We want to build a room-service robot for hotel chains. It drives itself from the lobby to the guest's door with food, drinks or a parcel, mostly at night when there's one person on the desk. It needs two separate compartments. Each stays locked until the right guest is there, then opens and shuts by itself. We expect to sell about 2,000 a year at a middle price. It stands in good lobbies, so no bare machinery, but nothing luxurious either.

It carries 15 kg, half in each compartment, with at least 25 litres between them. One has to take a takeaway bag 210 wide, 240 deep and 180 mm high, and spilt soup must be easy to clean out. It drives at 1 m/s, climbs 5 degree ramps, crosses 10 mm door sills and works a 9 hour shift on one charge. It has to turn on the spot inside a 600 mm circle, because it shares lifts with people. Keep it under 1.1 m tall and under 65 kg empty, so two of us can get it into a van. The back carries our media partner's upright 21.5 inch screen: 268 x 476 mm visible, VESA 200 x 100. It only works indoors and in the dry. It charges itself at a dock, or from a hand charger.

Safety matters. From full speed it stops within half a metre, and it must notice stairs and low obstacles in time. Staff need a stop button that cuts the wheels and doors even if the computer has hung. The doors mustn't trap fingers, and a guest pressing down with 100 N on the free edge of an open door mustn't break it or tip the robot. With a flat battery the doors stay locked, but staff can open them with a key and push the robot out of the way.

# The design

**What a ramp and a sill ask of the wheels**

I budget 50 kg empty. It may come out nearer 56 kg, so I size the drive for 71 kg with the payload. A 5 degree ramp then needs 71 × 9.81 × sin 5° = 61 N. Two bought 165 mm hub motors rated at 5 N m give 2 × 5 / 0.0825 = 121 N, and 117 rpm is 1 m/s. Their 12 N m peak exceeds what the floor can hold, so grip sets the limit.

For that reason the wheels are sprung. A coil spring gives 160 N, and wheel and carrier add 30 N, so each tyre bears 190 N. At a grip of 0.45 the pair pulls 170 N. The casters take the rest, about 317 N when loaded.

A swing arm would be the cheaper guide. With a 100 mm arm pivoted 100 mm over the floor, 85 N of pull changes the tyre's load by 85 N, up or down depending on direction. An upright size 20 ball rail has no such effect, so the robot pulls equally both ways. The milled aluminium carrier moves 14 mm down and 20 mm up, between a rubber washer and a polyurethane ring.

**Turning beside people in a lift**

The drive wheels sit on the middle of a round base. If the axle were 150 mm further back, a 500 mm base would sweep an 800 mm circle. Five 75 mm swivel casters stand round the wheels: one at the nose and two pairs.

The base is 505 mm across its safety edge. The rear corners of the cap reach slightly further, so the turning circle is about 525 mm. The battery, wheel driver and power board lie low in the base. The two bays are stacked above, with the screen upright behind them, which brings the top to 959 mm.

**Seeing feet, stairs and suitcases**

A scanner on top would look over luggage. I put the lidar in a 27 mm slit between base and body, scanning about 330 mm up. Four 20 mm steel posts carry the body across the slit. The front pair stands just outside the 240 degree view.

A depth camera under the cap tilts down 32 degrees. With its 58 degree field it sees the floor from 888 / tan 61° = 0.49 m ahead of itself. Two drop sensors look out through the slit at spots 0.58 m ahead of the nose caster. I estimate a stop in 0.41 m with its delay. Only one sensor looks down behind, so reversing is held to 0.25 m/s.

**Doors that open in a corridor**

A door of this width on a side hinge would stand about 235 mm ahead of the base. A roller shutter needs tracks and takes room from the bay. I hang each door on two links, so it comes straight out and then moves aside. Open, it stands about 110 mm ahead of the base and clears the spill tray, though it still overlaps nearly 20 mm of the mouth on that side.

The carrying link, 175 mm long and 10 mm thick, bears the door. The 186 mm drive link only turns it, and is bowed to keep finger room. With the door open, a 100 N hand on the panel's free edge acts 327 mm from the pivot. That is 33 N m, or about 127 MPa in the 14 mm stainless shaft, where its M6 thread hollows it, before the door's own weight.

Squeezing the seal takes 15 N × 0.186 m = 2.8 N m. The door board therefore allows 5 N m over the last 5 mm, and only 2 N m elsewhere, about 11 N at the pin. The gearmotor can be driven backward and has a 7 N m clutch.

A sprung bolt drops 8 mm into the carrying link and holds the door without power. A key lock in the back pulls two Bowden cables 9.4 mm and lifts both bolts.

**Frame in sheet, skin in mouldings**

The frame is mostly laser-cut plate, which needs no form tools:
- a 6 mm steel chassis, a 4 mm aluminium deck and a 3 mm steel floor;
- folded 2 mm steel trays that carry the door drives;
- four sawn 20 mm aluminium profiles as uprights.

Dowels set the rail posts, uprights and door pivots where position matters. Round posts, pins and shafts are turned.

At 2,000 a year the curved covers justify injection moulds: ABS for the base, PC-ABS for doors, side shells, rear panel and cap. They get draft, and most have screw bosses that stand on the frame, so the frame and not the skin sets their gaps. Flat lenses are laser-cut acrylic. Each bay is a one-piece ABS liner 284 mm wide, 214 or 150 mm high inside, with a loose polypropylene tray.

**Power, stopping and leads**

The bought 24 V, 35 Ah pack holds 840 Wh. Nine tenths of that over 9 hours allows a mean of 84 W. I count on 72 W, which 30 Ah would cover with nothing to spare. The pack slides out through the front and plugs in blind at its rear.

The stop key swings on a lever, so a push from above or behind works the switch. One contact drops the drive relay; the other trips the wheel driver. A rocker switch behind the service flap opens the motors' shorting loops, so a dead robot can be pushed.

Leads climb through a 120 × 36 mm way in the closed rear of the slit, then beside and behind the bays. The motor leads hang in a bow for the suspension travel.

**Building it and getting back in**

The chassis gets its casters and wheel units first, then battery tray, electrics and deck, so the base can be tested rolling. The cargo frame follows with stop key, door drives, screen, rear panel, shells and cap. Liners and doors go in from the front. The base's two cover halves go on near the end, with two screws each from below. Taking them off again opens the electrics.

**Check against the brief**

- Payload 15 kg: 7.5 kg a bay; to be tested under load.
- Volume: met, about 28 litres against 25, with bays 287 mm deep. The 210 × 240 × 180 mm bag fits the lower bay's 233 × 267 mm tray, with about 200 mm above it.
- Cleaning: met, with a lift-out tray for about half a litre in a one-piece liner.
- Speed 1 m/s: met by motor speed, 62 W / 5 N m × 0.0825 m = 1.02 m/s.
- Ramp: met for climbing, 61 N needed against 121 N. Standing on it is missed: with no friction brake, a stopped robot creeps on a slope. The hub motors need spring-applied brakes that hold more than 61 × 0.0825 / 2 = 2.5 N m each, with a hand release for pushing. Their room at the hubs, their supply and the way to that release have to be worked out.
- Sill: missed on paper, to be tested. From standstill, a square 10 mm edge asks the drive tyres for a grip of 39.4 / 72.5 = 0.54, more than the 0.45 I count on. It may need a rolling start. I therefore order the tyres with a soft rubber tread, 55 Shore A. It has to grip at 0.6 or more on the edges of door sills, as the casters drag too; to be measured.
- Shift: 9 hours on paper, with 72 W needed against 84 W; to be tested. The brakes draw on top of that, and have to keep within the 12 W between. The pack must also be replaced before it ages to 72 / 84 = 86% of its capacity, and sooner with the brakes, which draw on the same 12 W.
- Turning circle: met, about 525 mm against 600. Height: met, 959 mm against 1,100.
- Mass: 50 to 56 kg against 65, before the brakes; to be weighed.
- Rear screen: met, with its 268 × 476 mm window and VESA 200 × 100 holes as given.
- Charging: planned by hand, with 7.5 A through the 12 A socket; to be tested with the power board. By itself it is missed: the robot has its dock contacts, but the dock is still to be designed and docking to be tested.
- Stop in 0.5 m: estimated 0.41 m; to be tested. The thin safety edge has no overtravel, so it is a last resort at creeping speed.
- Stairs and low obstacles: stairs to be tested, low obstacles missed close to the base. The drop sensors look 0.58 m ahead of the nose caster, but the camera's view of the floor starts only about 0.41 m ahead of the base. After each standstill or turn on the spot the controller holds the robot to 0.05 m/s over that stretch, so that it stops about 6 mm after the safety edge is touched. That edge starts 59 mm above the floor and must come down to just over sill height, or lower things slip under it. The nose caster swings out to 190 + 18 + 37.5 = 245.5 mm, though, and the cover's inner face lies at 247 mm. A deeper skirt and the casters' places have to be worked out together. One rear sensor can miss a slanting stair edge, so the controller lets the robot back only over floor that the front ones have just swept.
- Stop button without the computer: planned so, as the key itself drops the relay that feeds wheel and door motors. The power board's circuit has yet to be drawn, and tried with the computer hung.
- Fingers: links are laid out for 25 mm gaps; to be measured through the whole swing.
- 100 N on an open door: strength to be tested. With the casters swivelled inward, the empty robot's weight resists with about 52 N m against 26 N m, but the sprung wheels let it lean by about a degree.
- Flat battery: met for locking, as the bolts are sprung shut. The key pulls 9.4 mm to free 8 mm of bolt, so the cables may lose 1.4 mm at most; to be measured. Pushing is to be tested, and will also hang on the brakes' hand release.
- Middle price: not costed. The ball rails and two door drives are where I would look first.
- Finding the way and the right guest: sensors, touch screen and separate bolts are in, but the software is still to be written and tested.
- No bare machinery: covers hide the frame, but an open door shows its zinc-plated links and bare aluminium inner panel, which need a better finish.

The model that follows doesn't have the brakes, the lower safety edge, the dock, the power board's circuit, the software or the better finish inside the doors. I won't release it before all of these are in, and tested together with the tread, the pack and both driving rules.

design.py (build123d, millimetres) builds the pieces and their assembly, and ends with product, the parts list, where each made piece names the folder of its shop programs. Its other words: bodies: what moves as one, the first standing still; joins: how the copies of a body hold; joints: a tree, each at 0 in the pose drawn; stops: copies that meet at the end of a range; loops: pins that close a linkage; followers: pushed along until they touch; rolls: how it runs on the floor; springs: their two ends; cables: drawn only; order: each copy with the way it comes from, and how far; show: about six seconds of the product at work; along: threaded on before the wire is fixed; carries: the load of its use; yearly: how many are made in a year; spec: the ratings, loads, sizes and flows of such a product; drives: what moves each axis; tools: tool points with their payload. Part 1 of 5:

FILE: design.py
"""Hotel delivery robot: a round two-wheel base under a waisted body with two locked cargo bays."""
import math
from bisect import bisect
from functools import cache

from build123d import *


# ---------------------------------------------------------------- sizes: mouldings in general
WALL = 3
SEAM = 0.3  # between two fixed covers
DOOR_GAP = 1.6
DRAFT, PIN_DRAFT = 0.75, 0.55
BOSS_D, PILOT_D = 7.5, 2.8  # for 3.5 mm tapping screws
LONG_BOSS_D, LONG_PILOT_D = 8.5, 3.3  # for 4.2 mm tapping screws
CLEAR = {3: 3.4, 3.5: 4, 4: 4.5, 4.2: 4.6, 5: 5.5, 6: 6.6, 8: 9}  # clearance holes
PITCH = {3: 0.5, 4: 0.7, 5: 0.8, 6: 1, 8: 1.25}
CLINCH_HOLE, STANDOFF_M3_HOLE = {3: 4.2, 4: 5.4, 5: 6.4, 6: 8.7}, 4.2
BUSH_GRIP, BUSH_PLAY = 0.05, 0.02  # a bush over its H7 seat, and over its nominal bore
DOWEL_D, DOWEL_L, DOWEL_SEAT_D = 4, 12, 4.1  # pressed into one piece, and a slip fit in the other

# ---------------------------------------------------------------- sizes: base covers
DRUM_R, SKIRT_Z = 250, 50
CREASE_R, CREASE_Z = 247.5, 262
SHOULDER_R, DRUM_TOP, DRUM_EDGE_R = 240.5, 316, 7
LID_Z = 305  # the seam under the drum's top
LAP, LAP_T = 3, 1.4  # the drum's halves tuck under its top, and lap each other at the flanks
LUG_W, LUG_T, LUG_TIP = 20, 2.5, 8
LIP_W, LIP_H = 1.2, 8
BUMPER_Z, BUMPER_H, BUMPER_T = 59, 17, 2.5
BUMPER_LEAD_X, BUMPER_LEAD_D = {-1: 97, 1: 25}, 5  # in the front half and in the rear half
COVER_W, COVER_H, COVER_Z, COVER_R, COVER_T, COVER_LAP = 150, 160, 205, 5, 1.4, 8
COVER_WALL, COVER_TIP_Z = 2.2, 176  # the cover tips about its lower magnets
COVER_MAGNETS = [(x, z) for x in (-50, 50) for z in (COVER_TIP_Z, 242)]
CHARGE_W, CHARGE_H, CHARGE_Z = 136, 32, 164
JACK_Z, JACK_PORT_D = 129, 18
VENT_X, VENT_Z, VENT_D = 59, 119, 4  # beside the hand socket
JACK_D, JACK_L = 16, 12
WELLS = [(-165, -110), (165, -110), (-70, 180), (70, 180)]  # screw wells in the drum's top
WELL_D = 18
TRUNK_Y, TRUNK_W, TRUNK_L = 135, 36, 120  # cable and air way behind the slit
COLLAR_Z, COLLAR_R, COLLAR_EDGE_R = 343, 238, 4
FOOT_Z, FOOT_R = 365, 235
SLIT_END_Y, SLIT_WALL_T = 100, 2.4
COLLAR_BOSSES = [(-185, -60), (185, -60), (-70, 172), (70, 172)]
SPEAKERS = [(-62, -110), (62, -110)]  # they sound into the slit
SPEAKER_D, GRILLE_SLOT, GRILLE_PITCH = 50, 3, 7
FLAP_TOP_W, FLAP_FOOT_W = 92, 106
FLAP_RIB_X, FLAP_RIB_T = (-45, 27), 1.1  # it stands on two ribs, and its right end overhangs them
SERVICE_Y, SERVICE_Z = 218, 330  # the panel behind the flap
SERVICE_SCREW_X, SERVICE_PITCH, SERVICE_D = 36, 18, 12  # brake release, service port, start button
ROCKER_SIZE = (19, 19)  # the brake release, a three-pole rocker switch
NECK_FOOT_Y, NECK_FOOT_L = SERVICE_Y - 15, 12
NECK_ENDS = [(s * 198, SERVICE_Z) for s in (-1, 1)]  # screws through the wall that ends the slit
NECK_FEET = [(s * SERVICE_SCREW_X, NECK_FOOT_Y) for s in (-1, 1)]  # bosses for the neck's brackets

# ---------------------------------------------------------------- sizes: body skin
# z, half width, front depth, rear depth, roundness (1 a circle, 0 a square), splay toward the rear
BODY_ROWS = [
    (340, 239, 239, 239, 1.00, 0),
    (365, 235, 235, 235, 1.00, 0),
    (386, 231, 230, 231, 0.96, 0),
    (440, 220, 205, 213, 0.68, 0),
    (500, 206, 185, 200, 0.42, 0),
    (570, 191, 174, 192, 0.21, 0),
    (656, 182, 171, 189, 0.12, 0),
    (760, 186, 172, 188, 0.11, 0.02),
    (850, 192, 175, 187, 0.10, 0.04),
    (970, 201, 180, 186, 0.10, 0.07),
]
SQUARENESS = 14
SKIN_STEP, SKIN_LEVELS = 6, 18  # degrees between the points of a section; steps of the loft
SHELL_WALL = 3.5
DOOR_HALF, DOOR_Z, DOOR_CORNER_R = 159, 385, 13
DOOR_EAVES_Z, DOOR_PEAK_X, DOOR_PEAK_Z = 867, 72, 888
DOOR_RIB_T = 1.6
SILL_HALF = 140
NOTCH_TOP_HALF, NOTCH_FOOT_HALF, NOTCH_Z, NOTCH_ARCH = 64, 52, 872, 4
NOTCH_FACE_Y, NOTCH_BOSS_X, NOTCH_BOSS_Z = -177, 51, 887
BELT_Z, BELT_H, LENS_T, TAPE = 656, 26, 2, 0.3
BELT_FLAT_HALF, BELT_BOSS_X, BELT_PROP_X, BELT_PROP_D = 50, 105, 138, 4
BELT_ROOF_T = 2
BELT_SLOT_L, BELT_SLOT_H, BELT_SLOT_PITCH = 66, 16, 76  # light ways in the side shells
BUCKLE = (45, 12, 23)  # half length, half height at the ends and in the middle
BUCKLE_GLASS = (41, 8, 17)
BUCKLE_PORT = (56, 14)
CAP_Z, CAP_TILT, CAP_RIM, CAP_OVERHANG, CAP_RISE = 916, 6.5, 4.5, 2, 29
PLATEAU_W, PLATEAU_L, PLATEAU_Y, PLATEAU_R = 222, 232, 12, 8
SCREEN_W, SCREEN_L, SCREEN_Y, SCREEN_SINK = 198, 156, -12, 7
LCD_W, LCD_L = 182, 114  # an 8 inch module under the cover glass
MIC_Y, MIC_PITCH, MIC_D = -133, 33, 2.5
MIC_BOSS_X, MIC_Z = 66, 907
CAP_POSTS = [(x, y) for x in (-130, 130) for y in (-45, 62)]  # screwed from under the head tray
CAP_POST_L, CAP_BOSS_D, INSERT_D, INSERT_L = 45, 10, 5, 8
POD_X, POD_Y, POD_Z, POD_TILT = 205, 8, 836, 11
POD_W, POD_UP, POD_DOWN, POD_TOP_R, POD_FOOT_R, POD_DRAFT = 120, 64, 60, 26, 52, 4
POD_OUT, POD_BROW, POD_SLOT_UP = 28, 29, 12
POD_LAMP_L, POD_LAMP_W, POD_LAMP_T, POD_LAMP_UP = 74, 22, 1.5, 41
POD_BOSS_X, POD_BOSS_UP = 46, 20
SCANNER_D, SCANNER_H, SCANNER_PITCH, SCANNER_UP = 72, 22, 40, -6
REAR_Y, REAR_HALF, REAR_SHOULDER_Z = 184, 150, 425
BEZEL_HALF, BEZEL_Z, BEZEL_R, BEZEL_T, BEZEL_BEVEL = 148.5, 423, 24, 3, 10  # the raised frame round the display
REAR_RIB_X, REAR_RIB_T, REAR_RIB_H = 147.5, 2, 16  # beside the display
DISPLAY_W, DISPLAY_H, DISPLAY_Z = 268, 476, 676  # visible face of a 21.5 inch panel
REAR_BOSSES = [(s * x, z) for s in (-1, 1) for x, z in ((140, 412), (125, 930))]
BELL_Z, BELL_H, BELL_FOOT_W, BELL_TOP_W, BELL_KNOB_D, BELL_PROUD, BELL_GAP = 369, 44, 92, 52, 14, 4, 1.2
LOCK_X, LOCK_Z, LOCK_HEAD_D, LOCK_HEAD_T = -120, 395, 16, 2.5

# ---------------------------------------------------------------- sizes: stop and door release
# The stop key hangs on a steel lever, whose hinge lies over and ahead of it: a push from above or from behind, anywhere on the key, swings it onto the switch.
STOP_Y, STOP_Z, STOP_D, STOP_BODY_L, STOP_BEZEL_T, STOP_STEM_D, STOP_STROKE = 177, 402, 16, 22, 4, 8, 3.5  # y is the face that the switch's bezel stands on
STOP_SHEET, STOP_BRACKET_W, STOP_CHEEK_W, STOP_WALL_W = 3, 72, 18, 52
LEVER_HINGE_Y, LEVER_ARM, LEVER_TRAVEL, LEVER_ARM_W, LEVER_Z, LEVER_H = 158, 53, 2.5, 14, 397, 26  # slots end its travel before the switch's stroke ends
LEVER_Y, LEVER_HINGE_Z = STOP_Y + STOP_BEZEL_T + STOP_STROKE, STOP_Z + LEVER_ARM
LEVER_SHOULDER_D, LEVER_SHOULDER_L, LEVER_PLAY = 5.5, 4, 0.25  # shoulder screws, DIN 923 M4
LEVER_END_PLAY = (LEVER_SHOULDER_L - STOP_SHEET) / 2  # each arm stands midway between the bracket and its screws' heads
KEY_PITCH = (30, 17)
# A quarter turn of the lock pulls two Bowden wires by 9.4, which lifts both door bolts without any supply. Its crank then lies at dead centre, and holds them up.
LOCK_D, LOCK_FLATS, LOCK_L, LOCK_CORE_D, LOCK_SQUARE, LOCK_CRANK, LOCK_TURN = 12, 10.5, 14, 8, 4.5, 12, 90
RELEASE_REACH, RELEASE_W, ADJUSTER_IN, ADJUSTER_OUT = 32, 20, 6, 15
WIRE_Y, WIRE_D, SHEATH_D, SHEATH_BEND_R = (154, 163), 1, 3, 20

# ---------------------------------------------------------------- sizes: running gear
WHEEL_D, WHEEL_W, WHEEL_X, HUB_D = 165, 45, 205, 128
AXLE_Z = WHEEL_D / 2
AXLE_FLANGE_D, AXLE_PCD, AXLE_PILOT_D = 50, 36, 15  # hub motor flange: 4 x M6 on PCD 36
CARRIER_X, CARRIER_T, CARRIER_Z, CARRIER_H, CARRIER_END_Y = 146, 30, 119, 16, 62
CARRIER_LEG_W, CARRIER_PAD_W, CARRIER_ROOT_R = 48, 46, 6.5
RAIL_Y, RAIL_Z, RAIL_L, RAIL_W, RAIL_H = -58, 104, 150, 20, 15.5  # a size 20 profile rail of the low series
RAIL_END, RAIL_PITCH, RAIL_SEAT = 10, 60, 7
SLIDER_Z, SLIDER_L, SLIDER_W, SLIDER_H, SLIDER_PITCH, SLIDER_THREAD_L = 155, 69, 42, 28, 32, 7  # its height counts from under the rail
RAIL_POST_W, RAIL_POST_T, RAIL_POST_PITCH, RAIL_DOWEL_PITCH, RAIL_GROOVE, RAIL_PLAY = 50, 16, 18, 38, 2, 0.1
RAIL_POST_X = CARRIER_X - SLIDER_H + RAIL_GROOVE - RAIL_POST_T / 2
GUIDE_X, GUIDE_Y = CARRIER_X + CARRIER_T / 2, 45
GUIDE_D, GUIDE_TOP_D, GUIDE_WAY_D, GUIDE_L = 10, 22, 12.5, 105
DROOP, BUMP, DROOP_BUFFER_T, BUMP_BUFFER_T, BUFFER_D = 14, 20, 3, 10, 20  # the wheel climbs a step of 20 before it meets the bump buffer
SPRING_D, SPRING_WIRE, SPRING_COILS, SPRING_FREE = 30, 3.2, 9, 98  # 160 N, to which wheel and carrier add their own 30
SPRING_STUD_L, SPRING_STUD_IN, SPRING_WASHER_T = 50, 14, 2  # the nut starts on its stud before the spring is squeezed
CHASSIS_Z, CHASSIS_T, CHASSIS_R = 96, 6, 245
CHASSIS_TOP = CHASSIS_Z + CHASSIS_T
CHASSIS_NOTCH_X, BELLY_NOTCH_X = 112, 134  # where the notches for the carriers' legs begin
BELLY_T, BELLY_R, BELLY_SPACER_L, BELLY_STUD_L = 1.5, 243, 40, 14
BELLY_Z = CHASSIS_Z - BELLY_SPACER_L - BELLY_T
DECK_Z, DECK_T, DECK_R = 256, 4, 243
DECK_TOP = DECK_Z + DECK_T
CASTER_D, CASTER_W, CASTER_TRAIL, CASTER_PLATE, CASTER_PITCH, CASTER_WELL_D = 75, 24, 18, 62, 46, 112
CASTERS = [(0, -190), (-146, -122), (146, -122), (-100, 161), (100, 161)]  # the nose caster, then two pairs, as far out as they can swivel
CASTER_TURNS = (0, 180, 180, 0, 0)
BASE_POSTS, BASE_POST_D = [(-110, -196), (110, -196), (-192, 118), (192, 118)], 16  # the drum's lugs are clamped under them
SLIT_POSTS = [(x, y) for x in (-120, 120) for y in (-92, 132)]
SLIT_POST_D = 20
THREAD_DEPTH, RUN_OUT = {5: 13, 6: 16, 8: 18}, 4  # of the blind threads in posts and shafts
LEAD, MOUTH = 0.5, 0.4  # chamfers on ends and seats, and on the mouths of threads
# Two drop sensors in the collar look out through the slit. Their spots lie 0.58 m ahead of the nose caster and outside the wheels' tracks;
# the robot stops from 1 m/s in 0.41 m with its delay. The third looks straight down, 62 behind the rear casters: it backs at 0.25 m/s, and then stops in 45 mm.
DROP_X, DROP_Y, DROP_Z, DROP_DIP, DROP_SPLAY, REAR_DROP = 125, -148, 357, 30, 10, (0, 205)
DROP_SIZE, DROP_PITCH, DROP_EYE_D = (30, 14, 14), 22, 11
DROP_BRACKET_W, DROP_FOOT_Y, DROP_SLOT = 32, 30, (14, 30)
FLOOR_LAMP_Y = 30

# ---------------------------------------------------------------- sizes: electrics in the base
BATTERY_W, BATTERY_L, BATTERY_H = 106, 270, 82
BATTERY_Y, BATTERY_Z = -214, 137  # its front face and its underside; it slides out through the drum's front opening
BATTERY_PLUG_Z, BATTERY_PLUG_SIZE, BATTERY_PLUG_IN, BATTERY_PLUG_PITCH, BATTERY_PLUG_TAIL = 158, (36, 16), 8, 52, 10  # it plugs in as it slides home
STRAP_Y, STRAP_L, STRAP_PLAY, STRAP_FOOT_X, STRAP_LIP_W, STRAP_LIP_UP, STRAP_LIP_DOWN = -80, 190, 0.8, 78, 90, 27, 40
STRAP_SCREWS = [(x, STRAP_Y + y) for x in (-69, 69) for y in (-80, 80)]
STRAP_WINDOW = (66, 140)
PAD_W, PAD_H, PAD_Z, PAD_T, PAD_SQUEEZE = 90, 36, 190, 4, 1.2
CLAMP_Y, CLAMP_W, CLAMP_H, CLAMP_Z = BATTERY_Y - PAD_T + PAD_SQUEEZE, 120, 86, 208
CLAMP_SCREWS = [(-30, 237), (30, 237)]
BLOCK_W, BLOCK_H, BLOCK_Z, BLOCK_FLAT, BLOCK_Y, BLOCK_FACE_Y, BLOCK_WING = 150, 74, 148, 74, 220, 240.5, 10
BLOCK_BOSSES = [(x, z) for x in (-48, 48) for z in (132, 170)]
CHARGE_FOOT_SCREWS = [(-30, BLOCK_Y - 17), (30, BLOCK_Y - 17)]
CONTACT_L, CONTACT_W, CONTACT_T, CONTACT_PITCH, STUD_PITCH = 66, 10, 1.5, 16, 44
FLANGE_T = 3  # of lidar, wheel driver and battery plug
LIDAR_Y, LIDAR_W, LIDAR_FLANGE_W, LIDAR_PITCH, LIDAR_HEAD_D = -192, 60, 86, (74, 40), 50  # it is put up through the deck
COMPUTER_AT, COMPUTER_SIZE, COMPUTER_PITCH = (-115, 33), (110, 150, 42), (75, 75)  # VESA 75
COMPUTER_SOCKETS, SOCKET_PITCH, SOCKET_UP = ("lidar", "power", "monitor", "CAN", "service", "speakers", "uplink"), 20, 20  # in its left face, toward the drum
FAN_AT, FAN_W, FAN_H, FAN_PITCH = (0, 192), 60, 15, 50
# Power board and wheel driver stand on an upright panel behind the battery, with their sockets toward the drum's rear half. Places on it are (x, z).
RACK_Y, RACK_W, RACK_FOOT_L, RACK_TAB_W, RACK_TAB_L = 76, 320, 22, 100, 24
RACK_FOOT_SCREWS = [(x, RACK_Y + 12) for x in (-152, 0, 152)]
RACK_TAB_SCREWS = [(x, RACK_Y - 14) for x in (-35, 35)]
RACK_WAY, RACK_WAY_D = (-8, 229), 26
DRIVER_AT, DRIVER_SIZE, DRIVER_PITCH = (-95, 178), (97, 130, 31), (76, 120)
DRIVER_SOCKETS = {name: (x, 14 * (row - 3)) for x, column in ((22, ("left motor", "right motor", "plus", "minus", "logic", "front edge", "rear edge")),
                                                              (-22, ("CAN", "stop", "brake", "left drop", "right drop", "rear drop"))) for row, name in enumerate(column)}
POWER_AT, POWER_SIZE, POWER_PITCH = (88, 178), (116, 140), (106, 130)
POWER_PLUGS = {"battery": (-32, 51), "drives": (-47, -4), "charger": (-2, 63), "stop": (18, 61), "brake": (28, 61), "start": (38, 61), "body": (24, -53), "display": (50, 34),
               "head": (50, 20), "fan": (50, 6), "floor lamp": (50, -8), "logic": (50, -30), "computer": (-34, -53), "monitor": (-12, -53)}
BODY_LEAD = ("DOORS", "BODY", "GND", "BUS_A", "BUS_B")  # pins 1 to 5 on the power board and on the door board alike: the lead is wired pin to pin
MOTOR_LEAD_D, LEAD_CLIPS, LEAD_CLIP_DROP = 7, [(-92, 20), (92, 20)], 18  # they hold the hub motors' leads under the deck
LAMP_WAYS, LAMP_WAY_D = [(110, s * FLOOR_LAMP_Y) for s in (-1, 1)], 10
BOARD_T, POWER_STANDOFF, DOOR_STANDOFF = 1.6, 10, 8

# ---------------------------------------------------------------- sizes: cargo frame
SHEET, BEND_R = 2, 2
FLOOR_Z, FLOOR_T, FLOOR_R, FLOOR_REAR_Y, FLOOR_TONGUE_W = 377, 3, 222, 190, 170
FLOOR_TOP = FLOOR_Z + FLOOR_T
RISERS, RISER_W, RISER_L = [(-165, 55), (165, 55)], 24, 70  # the harness rises beside the bays
FLOOR_WAYS, FLOOR_WAY_D = [(-48, 164), (48, 164)], 18
SILL_SCREWS = [(-100, -170), (0, -195), (100, -170)]
STOP_SCREWS = [(s * 18, LEVER_HINGE_Y - 2) for s in (-1, 1)]
UPRIGHT_W, UPRIGHT_CELL_PITCH, UPRIGHT_CELL, UPRIGHT_TOP = 20, 12, 4.2, 899
UPRIGHT_X, UPRIGHT_FRONT_Y, UPRIGHT_REAR_Y = 160, -126, 135
UPRIGHTS = [(x, y) for x in (-UPRIGHT_X, UPRIGHT_X) for y in (UPRIGHT_FRONT_Y, UPRIGHT_REAR_Y)]
UPRIGHT_DOWELS = [tuple(v - math.copysign(UPRIGHT_CELL_PITCH / 2, v) for v in centre) for centre in UPRIGHTS]  # each in an upright's inner corner cell
FRAME_HALF, FRAME_OUT = UPRIGHT_X - UPRIGHT_W / 2, UPRIGHT_X + UPRIGHT_W / 2
BACK_Y, BACK_Z, BACK_TOP = UPRIGHT_REAR_Y + UPRIGHT_W / 2, 386, 935
BACK_SCREW_Z = (470, 700, 820)
SHELL_SCREW_Z = (425, 500, 838)
VESA_W, VESA_H = 100, 200  # VESA 200 x 100, upright
MOUTH_Y = -150
TRAY_Z, TRAY_TOP = (639, 872), (677, 897)  # middle tray, head tray; the upper door's panel passes 4 over the buckle
TRAY_SIDE_Y, TRAY_BOLT_UP = -140, 17
LINER_W, LINER_R, LINER_FLANGE, LINER_BROW, LINER_PAD, LINER_PAD_X, LINER_PAD_IN = 290, 20, 8, 3, 5, 112, 48  # the flange is narrow at the top
BAY_Z = (FLOOR_TOP, TRAY_TOP[0])  # where each liner's flange stands
LINK_ROOM = 28  # between a liner and the tray over it
BAY_H = tuple(tray - LINK_ROOM - z for tray, z in zip(TRAY_Z, BAY_Z))
BAY_LAMP_X, BAY_LAMP_WAY_D = -85, 8
EDGE_STRIP_Y, EDGE_STRIP_L = 10, 200  # on the trays' rims, under the harness
SEAL_W, SEAL_T, SEAL_GAP = 5, 4, 2.8  # soft open-cell foam, which a door squeezes with 15 N
SPILL_W, SPILL_L, SPILL_H, SPILL_T = 236, 270, 12, 2
LIGHT_L, LIGHT_W, LIGHT_PITCH, LIGHT_STANDOFF = 200, 20, 96, 6
DOOR_BOARD_AT, DOOR_BOARD_SIZE, DOOR_BOARD_PITCH = (-55, 45), (120, 90), (110, 80)
DOOR_PLUGS = {"supply": (-53, 16), "left belt": (-53, -4), "left pod": (-53, -20), "lower shut": (-40, -38), "upper shut": (-26, -38), "front belt": (-12, -38), "buckle": (33, -38),
              "lower bolt": (2, -38), "upper bolt": (17, -38), "lower motor": (53, -22), "upper motor": (53, 0), "right belt": (53, 22), "lower bay": (-36, 38), "upper bay": (-24, 38), "right pod": (36, 38)}
LIGHT_PLUG_X = -80
RADIO_AT, RADIO_SIZE, RADIO_PITCH = (-60, 50), (120, 56, 20), 100
RADIO_SOCKETS = {name: (SOCKET_PITCH * k - 50, way) for way, row in ((1, ("uplink", "antenna 1", "antenna 2", "antenna 3", "supply", "right scanner")),
                                                                     (-1, ("left scanner", "microphones", "camera", "screen"))) for k, name in enumerate(row)}
# The depth camera looks down through its window, and sees the floor from 0.5 m ahead; the robot stops from 1 m/s in 0.31 m, or 0.41 m with its delay.
CAMERA_SIZE, CAMERA_Y, CAMERA_Z, CAMERA_TILT, CAMERA_PITCH = (60, 17, 11), -169, 888, 32, 9
CAMERA_BRACKET_Z, CAMERA_BRACKET_H, CAMERA_BRACKET_L, CAMERA_BRACKET_SCREWS = 877, 22, 21, [(-18, 883), (18, 883)]
CAMERA_PLAY = 0.2  # at each cheek of the fork, until its screws close it
CAMERA_WAY_W, CAMERA_WAY_Z = 12, 886  # a notch for its lead

# ---------------------------------------------------------------- sizes: door linkage
# The carrying link bears the door and a hand of 100 N on its far edge; the drive link floats on its pin, and only turns the door.
# The drive link is the longer, so the door turns toward the flank and stands clear of the spill tray. It is bowed, so that through the whole swing
# the links keep 25 mm from each other and from the side of the opening (ISO 13854). A sprung bolt drops into the carrying link, and locks the shut door without power.
LINK_T, LINK_DROP, LINK_NECK_R, DOOR_SWING = 10, 7, 12, 110
CARRY_L, CARRY_ROOT_R, CARRY_W, CARRY_TIP_R = 175, 15, 20, 17
DRIVE_L, DRIVE_BOW, DRIVE_ROOT_R, DRIVE_W, DRIVE_TIP_R = 186, 27, 13, 12, 11
PIVOT, DRIVE_PIVOT = (96, -131), (50, -75)
LIMIT_ALONG, LIMIT_D, LIMIT_HEAD_D = 0.25, 5, 8.5  # the head of a screw, so far along the drive link, ends the swing on that of another under the tray
GUARD_X, GUARD_Z, GUARD_L, GUARD_H, GUARD_PITCH, GUARD_STANDOFF = 98, 883, 80, 22, 60, 18  # close behind the upper door's arch
PIN_D, PIN_PLAY, PIN_L, PIN_FLANGE_D, PIN_HEAD_T, PIN_SINK_D, PIN_BUSH_D = 12, 0.04, 12, 20, 4, 13.5, 14
PIN_FLATS, PIN_THROW = 19, 0.6  # the drive link's pin is an eccentric: turning it sets the door's free edge 2.5 in or out
CARRY_PIN_D, CARRY_HEAD_D, CARRY_BUSH_D, CARRY_FLANGE_D, CARRY_FLANGE_T = 20, 26, 23, 30, 1.5
END_WASHER_T, DRIVE_WASHER_T, END_GAP = 3, 2, 0.8  # each shaft ends short of its link's underside, so that the washer clamps the link
SHAFT_D, SHAFT_PLAY, SHAFT_COLLAR_D, SHAFT_FLOAT, CLIP_GROOVE_D, CLIP_D, CLIP_T = 14, 0.04, 22, 0.3, 12, 23, 1.3
HOUSING_AT, HOUSING_SIZE, HOUSING_PITCH, HOUSING_BORE = (10, 12), (70, 50, 25), (58, 38), 16  # its middle lies off the pivot, toward the tray's side and rear
MOTOR_SHAFT_D, MOTOR_SHOULDER_D, KEY_W, KEY_L, KEY_SEAT, KEYWAY_DEPTH = 12, 15, 4, 8, 2.5, 1.8  # parallel key, DIN 6885
MOTOR_SCREWS = [(x, y) for x in (-14, 14) for y in (-10, 30)]
MOTOR_PILOT_D, MOTOR_PILOT_L = 20, 1.8
BOLT_REACH, BOLT_D, BOLT_PLAY, BOLT_IN, BOLT_STROKE, BOLT_CASE, BOLT_PITCH = 126, 8, 0.5, 8, 9, (30, 22, 28), 22
BOLT_HEAD_D, BOLT_HEAD_T = 11, 3  # it ends the stroke inside the solenoid
BOLT_FERRULE_Z, BOLT_FERRULE_L = 22, 6  # for the Bowden cable of the release
SENSOR_ALONG, SENSOR_LAP, SENSOR_GAP = 0.75, 2, 1  # along the drive link of the shut door; inside its leading edge; over it
PANEL_T, PANEL_HALF, PANEL_SLOT_L = 4, 152, 6.5  # the slots set the door's gaps
PANEL_BEND_R, PANEL_RELIEF = 5, 2  # inside the shelf's bend, and the straight run under it
PANEL_Y = MOUTH_Y - SEAL_GAP - PANEL_T  # front face of a door's inner panel
SHELF_X, SHELF_RIM = (-148, -50), 13  # it ends so far behind each pin
DOOR_BOSSES = ([(x, z) for x in (-110, 110) for z in (480, 580)], [(x, z) for x in (-110, 110) for z in (705, 812)])

UP, DOWN, LEFT, RIGHT, FRONT, REAR = (0, 0, 1), (0, 0, -1), (-1, 0, 0), (1, 0, 0), (0, -1, 0), (0, 1, 0)
BASED = (Align.CENTER, Align.CENTER, Align.MIN)
HUNG = (Align.CENTER, Align.CENTER, Align.MAX)
CAP_PLANE = Plane((0, 0, CAP_Z), x_dir=RIGHT, z_dir=(0, -math.sin(math.radians(CAP_TILT)), math.cos(math.radians(CAP_TILT))))


# ================================================================ tools of the trade
def at(point, way=UP):
    """A place at the point, with its z along the way."""
    return Plane(point, x_dir=REAR if abs(way[0]) > 0.9 else RIGHT, z_dir=way).location


def across(y):
    """The upright plane at y: x to the right, z up, facing the front."""
    return Plane.XZ.offset(-y)


def corners(centre, pitch):
    return [(centre[0] + i * pitch[0] / 2, centre[1] + k * pitch[1] / 2) for i in (-1, 1) for k in (-1, 1)]


def on_circle(centre, d, count, start):
    turns = [math.radians(start + k * 360 / count) for k in range(count)]
    return [(centre[0] + d / 2 * math.cos(a), centre[1] + d / 2 * math.sin(a)) for a in turns]


def slope(degrees):
    return math.tan(math.radians(degrees))


def bosses(places, d, length):
    """Drafted bosses, each from its tip back to the wall."""
    with Locations(*places):
        Cone(d / 2, d / 2 + length * slope(DRAFT), length, align=BASED)


def bores(places, d, depth):
    with Locations(*places):
        Cylinder(d / 2, depth, align=BASED, mode=Mode.SUBTRACT)


def pilots(places, d, depth):
    """Cored holes, which narrow toward their floor."""
    with Locations(*places):
        Cone(d / 2 + 0.05, d / 2 + 0.05 - depth * slope(PIN_DRAFT), depth, align=BASED, mode=Mode.SUBTRACT)


def lead_ins(places, d):
    """Chamfers on the mouths of bores."""
    with Locations(*places):
        Cone(d / 2 + LEAD, d / 2 - LEAD, 2 * LEAD, align=BASED, mode=Mode.SUBTRACT)


def holes(points, d):
    """Round holes in the open sketch."""
    with Locations(*points):
        Circle(d / 2, mode=Mode.SUBTRACT)


def turned(*points):
    """A half section (radius, z), to be revolved about z."""
    with BuildSketch(Plane.XZ) as section:
        Polygon(*points, align=None)
    return section.sketch


def folded(plane, points, t=SHEET, r=BEND_R):
    """The section of a sheet folded along a line through its middle."""
    line = [Vector(*p) for p in points]
    sides = [Vector(a.Y - b.Y, b.X - a.X).normalized() * (t / 2) for a, b in zip(line, line[1:])]
    shifts = [sides[0], *((a + b) / (1 + a.normalized().dot(b.normalized())) for a, b in zip(sides, sides[1:])), sides[-1]]
    with BuildSketch(plane) as section:
        with BuildLine():
            Polyline(*(p + s for p, s in zip(line, shifts)), *(p - s for p, s in zip(line[::-1], shifts[::-1])), close=True)
        make_face()
        for k in range(1, len(line) - 1):
            inward = 1 if sides[k - 1].cross(sides[k]).Z > 0 else -1
            fillet(section.vertices().sort_by_distance(line[k] + shifts[k] * inward)[0], r)
            fillet(section.vertices().sort_by_distance(line[k] - shifts[k] * inward)[0], r + t)
    return section.sketch


# ================================================================ the body's skin
@cache
def row_at(z):
    """The row at any height, on curves through BODY_ROWS that never overshoot them."""
    rates = [[(v - u) / (b[0] - a[0]) for u, v in zip(a, b)] for a, b in zip(BODY_ROWS, BODY_ROWS[1:])]
    slopes = [rates[0], *([2 * p * q / (p + q) if p * q > 0 else 0 for p, q in zip(a, b)] for a, b in zip(rates, rates[1:])), rates[-1]]
    k = min(max(bisect([row[0] for row in BODY_ROWS], z) - 1, 0), len(BODY_ROWS) - 2)
    h = BODY_ROWS[k + 1][0] - BODY_ROWS[k][0]
    t = (z - BODY_ROWS[k][0]) / h
    return [(1 + 2 * t) * (1 - t) ** 2 * a + t * (1 - t) ** 2 * h * p + t * t * (3 - 2 * t) * b + t * t * (t - 1) * h * q
            for a, b, p, q in zip(BODY_ROWS[k], BODY_ROWS[k + 1], slopes[k], slopes[k + 1])][1:]


def skin_point(turn, z, inset=0):
    """A point of the skin, or so far under it. turn: 0 front, 90 right flank, 180 rear; points crowd at the corners."""
    if inset:
        point = skin_point(turn, z)
        normal = (skin_point(turn + 0.1, z) - skin_point(turn - 0.1, z)).cross(skin_point(turn, z + 1) - skin_point(turn, z - 1)).normalized()
        return point - Vector(normal.X, normal.Y) * (inset / (1 - normal.Z ** 2))
    half, front, rear, roundness, splay = row_at(z)
    a = math.radians(turn) + math.sin(math.radians(4 * turn)) / 8
    r = roundness + (1 - roundness) * (abs(math.sin(a)) ** SQUARENESS + abs(math.cos(a)) ** SQUARENESS) ** (-1 / SQUARENESS)
    u, v = r * math.sin(a), r * math.cos(a)
    return Vector(u * half * (1 - splay * v), -v * (front + rear + (front - rear) * v) / 2, z)


def turn_where(measure, value, z, inset, low, high):
    """The turn between low and high at which a rising measure of the skin reaches the value."""
    for _ in range(24):
        middle = (low + high) / 2
        low, high = (middle, high) if measure(skin_point(middle, z, inset)) < value else (low, middle)
    return low


def front_y(x, z, inset=0):
    return skin_point(turn_where(lambda p: p.X, abs(x), z, inset, 0, 70), z, inset).Y


def flank_x(y, z, inset=0):
    return skin_point(turn_where(lambda p: p.Y, y, z, inset, 30, 150), z, inset).X


def skin_line(first, last, z, inset):
    points = [skin_point(turn, z, inset) for turn in range(first, last + 1, SKIN_STEP)]
    return Edge.make_spline(points, parameters=list(range(len(points))))


@cache
def skin(first, last, inset=0):
    """The solid behind the skin between two turns, lofted through level sections."""
    low, high = BODY_ROWS[0][0], BODY_ROWS[-1][0]
    lines = [skin_line(first, last, low + k * (high - low) / SKIN_LEVELS, inset) for k in range(SKIN_LEVELS + 1)]
    return Solid.make_loft([Wire([line, Edge.make_line(line @ 1, line @ 0)]) for line in lines])


def rim_z(y):
    """Height of the cap's seat."""
    return CAP_Z + y * slope(CAP_TILT)


# ================================================================ base covers
def drum_body(inset=0):
    """The solid under the drum's outer face, or so far inside it."""
    with BuildPart() as body:
        revolve(turned((0, SKIRT_Z), (DRUM_R - inset, SKIRT_Z), (CREASE_R - inset, CREASE_Z), (SHOULDER_R - inset, DRUM_TOP - inset), (0, DRUM_TOP - inset)), axis=Axis.Z)
        fillet(body.edges().filter_by(GeomType.CIRCLE).sort_by(Axis.Z)[-1], DRUM_EDGE_R - inset)
    return body.part


def cover_block(grow):
    """The outline of the front cover, drawn through the drum's wall."""
    with BuildPart() as block:
        with BuildSketch(across(-DRUM_R + 40)):
            with Locations((0, COVER_Z)):
                RectangleRounded(COVER_W + 2 * grow, COVER_H + 2 * grow, max(COVER_R + grow, 2))
        extrude(amount=100)
    return block.part


def drum_r(z):
    """The radius of the drum's outer face."""
    (r0, z0), (r1, z1) = ((DRUM_R, SKIRT_Z), (CREASE_R, CREASE_Z)) if z < CREASE_Z else ((CREASE_R, CREASE_Z), (SHOULDER_R, DRUM_TOP))
    return r0 + (r1 - r0) * (z - z0) / (z1 - z0)


def drum_inside():
    """The inner face of the drum's halves, as (radius, z) from the top down."""
    return [(drum_r(z) - WALL, z) for z in (LID_Z + LAP, CREASE_Z, SKIRT_Z)]


def drum_lug(x, y):
    """A fork that slides under a post's washer. Its seat is flat; from there it thickens toward the wall, through a notch in the belly plate."""
    tip, seat, root = (math.copysign(reach, y) for reach in (abs(y) - LUG_TIP, abs(y) + LUG_TIP, DRUM_R))
    grow, half, r = abs(root - seat) * slope(PIN_DRAFT), LUG_W / 2, CLEAR[6] / 2
    with BuildPart() as lug:
        with BuildSketch(Plane.YZ.offset(x)):
            Polygon((tip, BELLY_Z), (tip, BELLY_Z - LUG_T), (seat, BELLY_Z - LUG_T), (root, BELLY_Z - LUG_T - grow), (root, BELLY_Z + grow), (seat, BELLY_Z), align=None)
        extrude(amount=LUG_W, both=True)
        with BuildSketch(Plane((x, 0, BELLY_Z))):
            Polygon((-half - 2 * grow, root), (-half, tip), (-r - 1, tip), (-r, y), (r, y), (r + 1, tip), (half, tip), (half + 2 * grow, root), align=None)
            holes([(0, y)], 2 * r)
        extrude(amount=2 * LUG_T, both=True, mode=Mode.INTERSECT)
    return lug.part


def drum_half(way):
    """The front (-1) or rear (1) half. With its two lug screws out it drops from under the drum's top and is drawn away, which lays the electrics open."""
    lip, tuck, step, fall = SKIRT_Z + LIP_H, LID_Z + LAP, WALL - LAP_T, 0.2  # every ledge falls outward, for draft
    with BuildPart() as lap:
        add(drum_body(step if way < 0 else LAP_T))
        with Locations((0, 0, SKIRT_Z - way)):
            Box(2 * DRUM_R, 2 * LAP + way * SEAM, CREASE_Z - SKIRT_Z - 2 * LAP + way * LAP, align=BASED, mode=Mode.INTERSECT)
    with BuildPart() as other_side:
        with Locations(at((0, way * SEAM / 2, 0), (0, -way, 0))):
            Box(3 * DRUM_R, 3 * DRUM_R, 2 * DRUM_R, align=BASED)
        add(lap.part, mode=Mode.SUBTRACT if way < 0 else Mode.ADD)
    with BuildPart() as lugs:
        add([drum_lug(x, y) for x, y in BASE_POSTS if y * way > 0])
        add(drum_body(WALL / 2), mode=Mode.INTERSECT)
    with BuildPart() as half:
        revolve(turned((DRUM_R + LIP_W, SKIRT_Z + 2 * fall), (DRUM_R + LIP_W - fall, lip - fall), (drum_r(lip), lip), (CREASE_R, CREASE_Z), (drum_r(LID_Z - fall), LID_Z - fall),
                       (drum_r(LID_Z) - step, LID_Z), (drum_r(tuck - fall) - step, tuck - fall), *drum_inside()), axis=Axis.Z)
        add(other_side.part, mode=Mode.SUBTRACT)
        add(lugs.part)
        bores([at((BUMPER_LEAD_X[way], 0, BUMPER_Z + BUMPER_H / 2), (0, way, 0))], BUMPER_LEAD_D, DRUM_R + LIP_W)
    return half.part


def make_drum():
    """The front half. The cover lies in a lap from its lower magnets upward; under them nothing backs it."""
    with BuildPart() as backing:
        add(drum_body(COVER_T + 0.1))
        split(bisect_by=Plane.XY.offset(COVER_TIP_Z), keep=Keep.TOP)
        add(cover_block(-COVER_LAP), mode=Mode.SUBTRACT)
    with BuildPart() as opening:
        add(cover_block(2 * SEAM))
        add(backing.part, mode=Mode.SUBTRACT)
    with BuildPart() as drum:
        add(drum_half(-1))
        add(opening.part, mode=Mode.SUBTRACT)
    return drum.part


def make_rear_drum():
    with BuildPart() as drum:
        add(drum_half(1))
        with BuildSketch(across(DRUM_R - 25)):
            with Locations((0, CHARGE_Z)):
                RectangleRounded(CHARGE_W, CHARGE_H, 4)
            with Locations((0, JACK_Z)):
                Circle(JACK_PORT_D / 2)
            with Locations((-VENT_X, VENT_Z), (VENT_X, VENT_Z)):
                Circle(VENT_D / 2)
        extrude(amount=-40, mode=Mode.SUBTRACT)
    return drum.part


def make_drum_top():
    """The slit's floor. It stays on the deck when the drum's halves come off."""
    tuck = LID_Z + LAP + SEAM
    with BuildPart() as top:
        add(drum_body())
        add(drum_body(WALL), mode=Mode.SUBTRACT)
        split(bisect_by=Plane.XY.offset(LID_Z + SEAM), keep=Keep.TOP)
        revolve(turned((0, LID_Z), (drum_r(LID_Z) - LAP_T, LID_Z), (drum_r(tuck) - LAP_T, tuck), (0, tuck)), axis=Axis.Z, mode=Mode.SUBTRACT)
        depth = DRUM_TOP - DECK_TOP
        bosses([at((x, y, DECK_TOP)) for x, y in WELLS], WELL_D, depth - 1)  # wells that stand on the deck
        with Locations(*[(x, y, DECK_TOP + WALL) for x, y in WELLS]):
            Cone(WELL_D / 2 - 2.5, WELL_D / 2 - 2.5 + depth * slope(1), depth, align=BASED, mode=Mode.SUBTRACT)
        bores([at((x, y, DECK_TOP)) for x, y in WELLS], CLEAR[5], WALL)
        bosses([at((x, y, DRUM_TOP - NECK_FOOT_L)) for x, y in NECK_FEET], BOSS_D, NECK_FOOT_L - 2)
        pilots([at((x, y, DRUM_TOP), DOWN) for x, y in NECK_FEET], PILOT_D, NECK_FOOT_L)
        with BuildSketch(Plane.XY.offset(DRUM_TOP)):
            with Locations((0, LIDAR_Y)):
                RectangleRounded(LIDAR_W + 2, LIDAR_W + 2, 4)
            with Locations(*SLIT_POSTS):
                Circle(SLIT_POST_D / 2 + 1)
            with Locations((0, TRUNK_Y)):
                SlotOverall(TRUNK_L, TRUNK_W)
        extrude(amount=-WALL, mode=Mode.SUBTRACT)
    return top.part


def make_front_cover():
    """The battery's hatch. Its thin rim lies in the drum's lap, and four magnets hold it on the battery's clamp. A press of 30 N on its foot tips its top out."""
    with BuildPart() as rim:
        add(drum_body(COVER_T))
        add(cover_block(-COVER_LAP - 1), mode=Mode.SUBTRACT)
    with BuildPart() as cover:
        add(drum_body())
        add([drum_body(COVER_WALL), rim.part], mode=Mode.SUBTRACT)
        add(cover_block(0), mode=Mode.INTERSECT)
        tips = [at((x, CLAMP_Y - SHEET - 0.3, z), FRONT) for x, z in COVER_MAGNETS]
        bosses(tips, 11, 30)
        bores(tips, 8.05, 2.7)
        pilots(tips, 7, 21)
        add(drum_body(), mode=Mode.INTERSECT)
    return cover.part


def make_collar():
    """The slit's ceiling, with the wall that ends the slit."""
    with BuildPart() as collar:
        revolve(turned((0, COLLAR_Z), (COLLAR_R, COLLAR_Z), (FOOT_R + 0.5, FOOT_Z), (0, FOOT_Z)), axis=Axis.Z)
        fillet(collar.edges().filter_by(GeomType.CIRCLE).sort_by(Axis.Z)[0], COLLAR_EDGE_R)
        inner = FOOT_R + 0.5 - 1.6
        revolve(turned((0, COLLAR_Z + WALL), (inner - 1, COLLAR_Z + WALL), (inner - 0.3, COLLAR_Z + WALL + 0.7), (inner, FOOT_Z), (0, FOOT_Z)), axis=Axis.Z, mode=Mode.SUBTRACT)
        with BuildSketch(Plane.XY.offset(COLLAR_Z)):
            with Locations((0, SLIT_END_Y - 2)):
                Rectangle(2 * math.sqrt((COLLAR_R - COLLAR_EDGE_R - 1) ** 2 - SLIT_END_Y ** 2), SLIT_WALL_T)
        extrude(amount=DRUM_TOP + 1 - COLLAR_Z, taper=DRAFT)
        with BuildSketch(across(SLIT_END_Y)):  # forks for the screws of the neck's ends
            for x, z in NECK_ENDS:
                r, drop = CLEAR[3.5] / 2, z - DRUM_TOP
                with Locations((x, z)):
                    Circle(r)
                    Polygon((-r, 0), (-r - drop * slope(1), -drop), (r + drop * slope(1), -drop), (r, 0), align=None)
        extrude(amount=2 * SLIT_WALL_T, mode=Mode.SUBTRACT)
        tips = [at((x, y, FLOOR_Z), DOWN) for x, y in COLLAR_BOSSES]
        bosses(tips, LONG_BOSS_D, FLOOR_Z - COLLAR_Z - 1)
        pilots(tips, LONG_PILOT_D, FLOOR_Z - COLLAR_Z - WALL)
        with BuildSketch(Plane.XY.offset(COLLAR_Z)):
            with Locations(*SLIT_POSTS):
                Circle(SLIT_POST_D / 2 + 1)
            with Locations((0, TRUNK_Y)):
                SlotOverall(TRUNK_L, TRUNK_W)
            with Locations(*SPEAKERS):
                with GridLocations(0, GRILLE_PITCH, 1, 4):
                    SlotOverall(32, GRILLE_SLOT)
            with Locations(*[mount * Pos(0, (COLLAR_Z + WALL / 2 - DROP_Z) / slope(DROP_DIP)) for mount in DROP_MOUNTS]):  # for the drop sensors' beams
                RectangleRounded(*DROP_SLOT, 4)
        extrude(amount=WALL, mode=Mode.SUBTRACT)
    return collar.part


def neck_body(inset=0):
    with BuildPart() as body:
        revolve(turned((0, DRUM_TOP + SEAM), (COLLAR_R + 1 - inset, DRUM_TOP + SEAM), (COLLAR_R - inset, COLLAR_Z - SEAM), (0, COLLAR_Z - SEAM)), axis=Axis.Z)
    return body.part


def flap_block(grow, y, taper=0):
    """The flap's outline, drawn outward from y."""
    with BuildPart() as block:
        with BuildSketch(Plane((0, y, 0), x_dir=LEFT, z_dir=REAR)):
            foot, top = FLAP_FOOT_W / 2 + grow, FLAP_TOP_W / 2 + grow
            Polygon((-foot, DRUM_TOP - 3), (foot, DRUM_TOP - 3), (top, COLLAR_Z + 3), (-top, COLLAR_Z + 3), align=None)
        extrude(amount=30, taper=-taper)
    return block.part


SLIT_WALL_HALF = SLIT_WALL_T / 2 - (COLLAR_Z - SERVICE_Z - BOSS_D / 2) * slope(DRAFT)  # at the neck's bosses


def make_neck():
    """Shuts the slit behind, and holds the service buttons in a niche."""
    tips = [at((x, SLIT_END_Y - 2 + SLIT_WALL_HALF, z), REAR) for x, z in NECK_ENDS]
    with BuildPart() as ends:
        bosses(tips, BOSS_D, 40)
        add(neck_body(WALL / 2), mode=Mode.INTERSECT)
    with BuildPart() as room:
        add(neck_body(WALL))
        add(flap_block(WALL, SERVICE_Y, 2), mode=Mode.SUBTRACT)
    with BuildPart() as neck:
        add(neck_body())
        add(room.part, mode=Mode.SUBTRACT)
        split(bisect_by=across(SLIT_END_Y), keep=Keep.BOTTOM)
        add(ends.part)
        pilots(tips, PILOT_D, 25)
        add(flap_block(0, SERVICE_Y + WALL, 2), mode=Mode.SUBTRACT)
        for z, r, way in ((DRUM_TOP + SEAM, COLLAR_R + 1, 1), (COLLAR_Z - SEAM, COLLAR_R, -1)):  # draft on both edges
            revolve(turned((r - WALL, z), (r + 1, z), (r + 1, z + way * SEAM)), axis=Axis.Z, mode=Mode.SUBTRACT)
        bores([at((s * SERVICE_SCREW_X, SERVICE_Y, SERVICE_Z), REAR) for s in (-1, 1)], CLEAR[4], WALL)
        bores([at((x, SERVICE_Y, SERVICE_Z), REAR) for x in (0, SERVICE_PITCH)], SERVICE_D + 0.2, WALL)
        with Locations(at((-SERVICE_PITCH, SERVICE_Y, SERVICE_Z), REAR)):
            Box(ROCKER_SIZE[0] + 0.2, ROCKER_SIZE[1] + 0.2, WALL, align=BASED, mode=Mode.SUBTRACT)
    return neck.part


FLAP_MAGNET = (-SERVICE_SCREW_X, SERVICE_Y + WALL + 4, SERVICE_Z)  # on the flat head of the neck's left screw


def make_service_flap():
    """Two ribs as high as the niche seat it, and a magnet between them holds it. A press on its right end swings its left end out."""
    with BuildPart() as ribs:
        with BuildSketch(across(SERVICE_Y + WALL)):
            with Locations(*[(x, (DRUM_TOP + COLLAR_Z) / 2) for x in FLAP_RIB_X]):
                Rectangle(FLAP_RIB_T, COLLAR_Z - DRUM_TOP - 3 * SEAM)
        extrude(amount=16, dir=REAR, taper=-PIN_DRAFT)
        add(neck_body(1), mode=Mode.INTERSECT)
    with BuildPart() as flap:
        add(neck_body())
        add(neck_body(2.2), mode=Mode.SUBTRACT)
        add(flap_block(-SEAM, SERVICE_Y), mode=Mode.INTERSECT)
        add(ribs.part)
        tip = [at(Vector(FLAP_MAGNET) + (0, 0.3, 0), REAR)]
        bosses(tip, 9, 9.5)
        bores(tip, 6.05, 2.7)
        pilots(tip, 5, 7.7)
    return flap.part


def make_sill():
    """The strip under the lower door, and the threshold behind it."""
    top, lean = FLOOR_TOP + WALL, (FOOT_R - BODY_ROWS[2][1]) * (FLOOR_TOP + WALL - FOOT_Z) / (BODY_ROWS[2][0] - FOOT_Z)
    with BuildPart() as sill:
        revolve(turned((0, FLOOR_TOP), (FOOT_R - lean - WALL + 0.5, FLOOR_TOP), (FOOT_R - WALL, FOOT_Z + SEAM), (FOOT_R, FOOT_Z + SEAM), (FOOT_R - lean, top), (0, top)), axis=Axis.Z)
        with Locations((0, MOUTH_Y - SEAM - 50, FOOT_Z)):
            Box(2 * SILL_HALF, 100, 50, mode=Mode.INTERSECT)
        with Locations(*[(x, y, top) for x, y in SILL_SCREWS]):
            CounterSinkHole(CLEAR[4] / 2, 4.5, WALL, counter_sink_angle=90)  # ISO 10642 M4
    return sill.part

# ================================================================ side shells and ear pods
def pod_place(side):
    """z points out of the flank, y up along the pod."""
    tilt = math.radians(POD_TILT)
    return Plane((side * POD_X, POD_Y, POD_Z), x_dir=(0, side * math.cos(tilt), side * math.sin(tilt)), z_dir=(side, 0, 0))


POD_SLOPE = Plane((0, POD_LAMP_UP, POD_BROW + POD_OUT - POD_LAMP_UP), x_dir=RIGHT, z_dir=(0, 1, 1))


def pod_body(inset, low, high):
    """The pod's drafted outline between two depths, under its sloping top."""
    grow = -inset - low * slope(POD_DRAFT)
    with BuildPart() as body:
        with BuildSketch(Plane.XY.offset(low)) as outline:
            with Locations((0, (POD_UP - POD_DOWN) / 2)):
                Rectangle(POD_W + 2 * grow, POD_UP + POD_DOWN + 2 * grow)
            fillet(outline.vertices().group_by(Axis.Y)[0], POD_FOOT_R + grow)
            fillet(outline.vertices().group_by(Axis.Y)[-1], POD_TOP_R + grow)
        extrude(amount=high - low, taper=POD_DRAFT)
        split(bisect_by=POD_SLOPE.offset(-inset), keep=Keep.BOTTOM)
    return body.part


def make_pod_cover():
    """Open round its lower half, where the side scanner looks out."""
    with BuildPart() as cover:
        add(pod_body(0, 0, POD_OUT))
        add(pod_body(WALL, -1, POD_OUT - WALL), mode=Mode.SUBTRACT)
        with Locations((0, POD_SLOT_UP - POD_W / 2, POD_OUT - WALL)):
            Box(2 * POD_W, POD_W, POD_OUT, align=HUNG, mode=Mode.SUBTRACT)
        tips = [at((s * POD_BOSS_X, POD_BOSS_UP, 0)) for s in (-1, 1)]
        bosses(tips, BOSS_D, POD_OUT - 1)
        pilots(tips, PILOT_D, POD_OUT - WALL)
        with BuildSketch():
            with Locations((0, POD_LAMP_UP)):
                RectangleRounded(POD_LAMP_L - 10, 9, 2)
        extrude(amount=POD_OUT, mode=Mode.SUBTRACT)
    return cover.part


def make_pod_lens():
    with BuildPart() as lens:
        with BuildSketch():
            RectangleRounded(POD_LAMP_L, POD_LAMP_W, 3)
        extrude(amount=POD_LAMP_T)
    return lens.part


@cache
def side_shell_outside():
    with BuildPart() as outside:
        add(skin(SKIN_STEP, 180 - SKIN_STEP))
        add(pod_place(1) * pod_body(0, -40, 0))
    return outside.part


def door_top_z(x):
    """The arch of the upper door, between its peak and its eaves."""
    return DOOR_PEAK_Z - (DOOR_PEAK_Z - DOOR_EAVES_Z) * ((x - DOOR_PEAK_X) / (DOOR_HALF - DOOR_PEAK_X)) ** 1.4


def notch_x(z):
    """The slanted side of the camera notch."""
    return NOTCH_FOOT_HALF + (NOTCH_TOP_HALF - NOTCH_FOOT_HALF) * (z - NOTCH_Z) / (rim_z(NOTCH_FACE_Y) - NOTCH_Z)


@cache
def side_shell_stock():
    """All that lies outside the right shell's inner face and inside its seams; the outer face is still uncut."""
    edge, sill, peak, arch_x = DOOR_HALF + DOOR_GAP, DOOR_Z - DOOR_GAP, DOOR_PEAK_Z + DOOR_GAP, (DOOR_PEAK_X + DOOR_HALF) / 2
    far, top, pod = DRUM_R + 10, rim_z(DRUM_R), pod_place(1)
    with BuildPart() as stock:
        with BuildSketch(across(0)) as outline:
            with BuildLine():
                Polyline((edge, DOOR_EAVES_Z + DOOR_GAP), (edge, sill), (SILL_HALF + 2 * SEAM, sill), (SILL_HALF + 2 * SEAM, FOOT_Z + SEAM), (far, FOOT_Z + SEAM),
                         (far, top), (notch_x(top) + SEAM, top), (notch_x(peak) + SEAM, peak), (DOOR_PEAK_X, peak))
                ThreePointArc((DOOR_PEAK_X, peak), (arch_x, door_top_z(arch_x) + DOOR_GAP), (edge, DOOR_EAVES_Z + DOOR_GAP))
            make_face()
            fillet(outline.vertices().sort_by_distance((edge, sill))[0], DOOR_CORNER_R + DOOR_GAP)
            fillet(outline.vertices().sort_by_distance((edge, DOOR_EAVES_Z))[0], 5 + DOOR_GAP)
        extrude(amount=far, dir=FRONT)
        with Locations((REAR_HALF + SEAM, 0, FOOT_Z + SEAM)):
            Box(far - REAR_HALF - SEAM, far, top - FOOT_Z - SEAM, align=Align.MIN)
        split(bisect_by=CAP_PLANE.offset(-SEAM), keep=Keep.BOTTOM)
        add(skin(SKIN_STEP, 180 - SKIN_STEP, SHELL_WALL), mode=Mode.SUBTRACT)
        add(pod * pod_body(SHELL_WALL, -40, -SHELL_WALL), mode=Mode.SUBTRACT)
        for y in (UPRIGHT_FRONT_Y, UPRIGHT_REAR_Y):  # bosses that stand on the uprights
            for z in SHELL_SCREW_Z:
                tip = [at((FRAME_OUT, y, z), RIGHT)]
                bosses(tip, BOSS_D, far - FRAME_OUT - 30)
                pilots(tip, PILOT_D, flank_x(y, z, 1.7) - FRAME_OUT)
        with BuildSketch(Plane.YZ.offset(FRAME_OUT)):
            with Locations((0, BELT_Z)):
                with GridLocations(BELT_SLOT_PITCH, 0, 3, 1):
                    RectangleRounded(BELT_SLOT_L, BELT_SLOT_H, 4)
        extrude(amount=30, mode=Mode.SUBTRACT)
        with BuildSketch(pod.offset(1)):  # screws and leads of the pod
            with Locations((-POD_BOSS_X, POD_BOSS_UP), (POD_BOSS_X, POD_BOSS_UP)):
                Circle(CLEAR[3.5] / 2)
            with Locations((0, SCANNER_UP)):
                Circle(7)
                with GridLocations(SCANNER_PITCH, 0, 2, 1):
                    Circle(CLEAR[3] / 2)
            with Locations((36, POD_LAMP_UP - 5)):
                Circle(3)
        extrude(amount=-SHELL_WALL - 2, mode=Mode.SUBTRACT)
    return stock.part


@cache
def make_right_shell():
    with BuildPart() as shell:
        add(side_shell_stock())
        add(side_shell_outside(), mode=Mode.INTERSECT)
    return shell.part


def make_left_shell():
    with BuildPart() as shell:
        add(make_right_shell())
        mirror(about=Plane.YZ, mode=Mode.REPLACE)
    return shell.part


# ================================================================ light belt
def belt_body(inset, height):
    """The flank's section at the belt, as a prism about z = 0."""
    line = skin_line(SKIN_STEP, 180 - SKIN_STEP, BELT_Z, inset).moved(Pos(0, 0, -BELT_Z - height / 2))
    return Solid.extrude(Face(Wire([line, Edge.make_line(line @ 1, line @ 0)])), (0, 0, height))


def side_lens_stock():
    with BuildPart() as stock:
        with Locations((DOOR_HALF + DOOR_GAP, 0, 0)):
            Box(50, DRUM_R * 2, BELT_H, align=(Align.MIN, Align.CENTER, Align.CENTER))
        add(belt_body(-TAPE, 2 * BELT_H), mode=Mode.SUBTRACT)
    return stock.part


def make_side_lens():
    """Taped over the shell's light slots; turned over, it fits the other flank."""
    with BuildPart() as lens:
        add(side_lens_stock())
        add(belt_body(-TAPE - LENS_T, 2 * BELT_H), mode=Mode.INTERSECT)
    return lens.part


BELT_FACE_Y = round(front_y(0, BELT_Z) - LENS_T)


def front_lens_body(inset, height, half):
    y, sag = BELT_FACE_Y + inset, round(front_y(DOOR_HALF, BELT_Z) - front_y(0, BELT_Z)) * ((half - BELT_FLAT_HALF) / (DOOR_HALF - BELT_FLAT_HALF)) ** 2
    with BuildPart() as body:
        with BuildSketch(Plane.XY.offset(BELT_Z)):
            with BuildLine():
                Line((-BELT_FLAT_HALF, y), (BELT_FLAT_HALF, y))
                for s in (-1, 1):
                    TangentArc((s * BELT_FLAT_HALF, y), (s * half, y + sag), tangent=(s, 0))
                Polyline((-half, y + sag), (-half, 0), (half, 0), (half, y + sag))
            make_face()
        extrude(amount=height / 2, both=True)
    return body.part


def make_front_lens():
    """The fixed bar between the two doors. Its roof reaches back to the tray, and keeps spills off the light board."""
    top, back, half = BELT_Z + BELT_H / 2 - SEAM, MOUTH_Y - SEAM, DOOR_HALF + DOOR_GAP - 2 * SEAM
    thinning = (back - BELT_FACE_Y) * slope(PIN_DRAFT)
    with BuildPart() as roof:
        with BuildSketch(Plane.YZ):
            Polygon((BELT_FACE_Y, top), (BELT_FACE_Y, top - BELT_ROOF_T), (back, top - BELT_ROOF_T + thinning), (back, top - thinning), align=None)
        extrude(amount=FRAME_HALF, both=True)
        add(front_lens_body(WALL / 2, BELT_H, half), mode=Mode.INTERSECT)
    with BuildPart() as lens:
        add(front_lens_body(0, BELT_H, half))
        add(front_lens_body(WALL, 2 * BELT_H, DOOR_HALF + 5), mode=Mode.SUBTRACT)
        add(roof.part)
        tips = [at((s * BELT_BOSS_X, MOUTH_Y, BELT_Z), FRONT) for s in (-1, 1)]
        bosses(tips, BOSS_D, 19.5)
        pilots(tips, PILOT_D, 17.5)
        for x, y in ((LIGHT_PITCH / 2, MOUTH_Y + SHEET - LIGHT_STANDOFF - BOARD_T - 2), (BELT_PROP_X, MOUTH_Y - SEAM)):  # props over the light board's screws and the tray
            bosses([at((s * x, y, BELT_Z), FRONT) for s in (-1, 1)], BELT_PROP_D, y - front_y(x, BELT_Z) + 0.5)
        with BuildSketch(across(MOUTH_Y)):
            with Locations((0, BELT_Z)):
                RectangleRounded(*BUCKLE_PORT, 2)
        extrude(amount=30, mode=Mode.SUBTRACT)
    return lens.part


def lozenge(half, end, middle, grow=0):
    """The buckle's outline: two arcs between short upright ends."""
    half, end, middle = half + grow, end + grow, middle + grow
    with BuildSketch() as outline:
        with BuildLine():
            for s in (-1, 1):
                ThreePointArc((-half, s * end), (0, s * middle), (half, s * end))
                Line((s * half, -end), (s * half, end))
        make_face()
        fillet(outline.vertices(), 4 + grow)
    return outline.sketch


def make_buckle_ring():
    with BuildPart() as ring:
        extrude(lozenge(*BUCKLE), amount=LENS_T, dir=UP)
        extrude(lozenge(*BUCKLE_GLASS, 0.25), amount=LENS_T, dir=UP, mode=Mode.SUBTRACT)
    return ring.part


def make_buckle_window():
    with BuildPart() as window:
        extrude(lozenge(*BUCKLE_GLASS), amount=WALL, dir=UP)
    return window.part
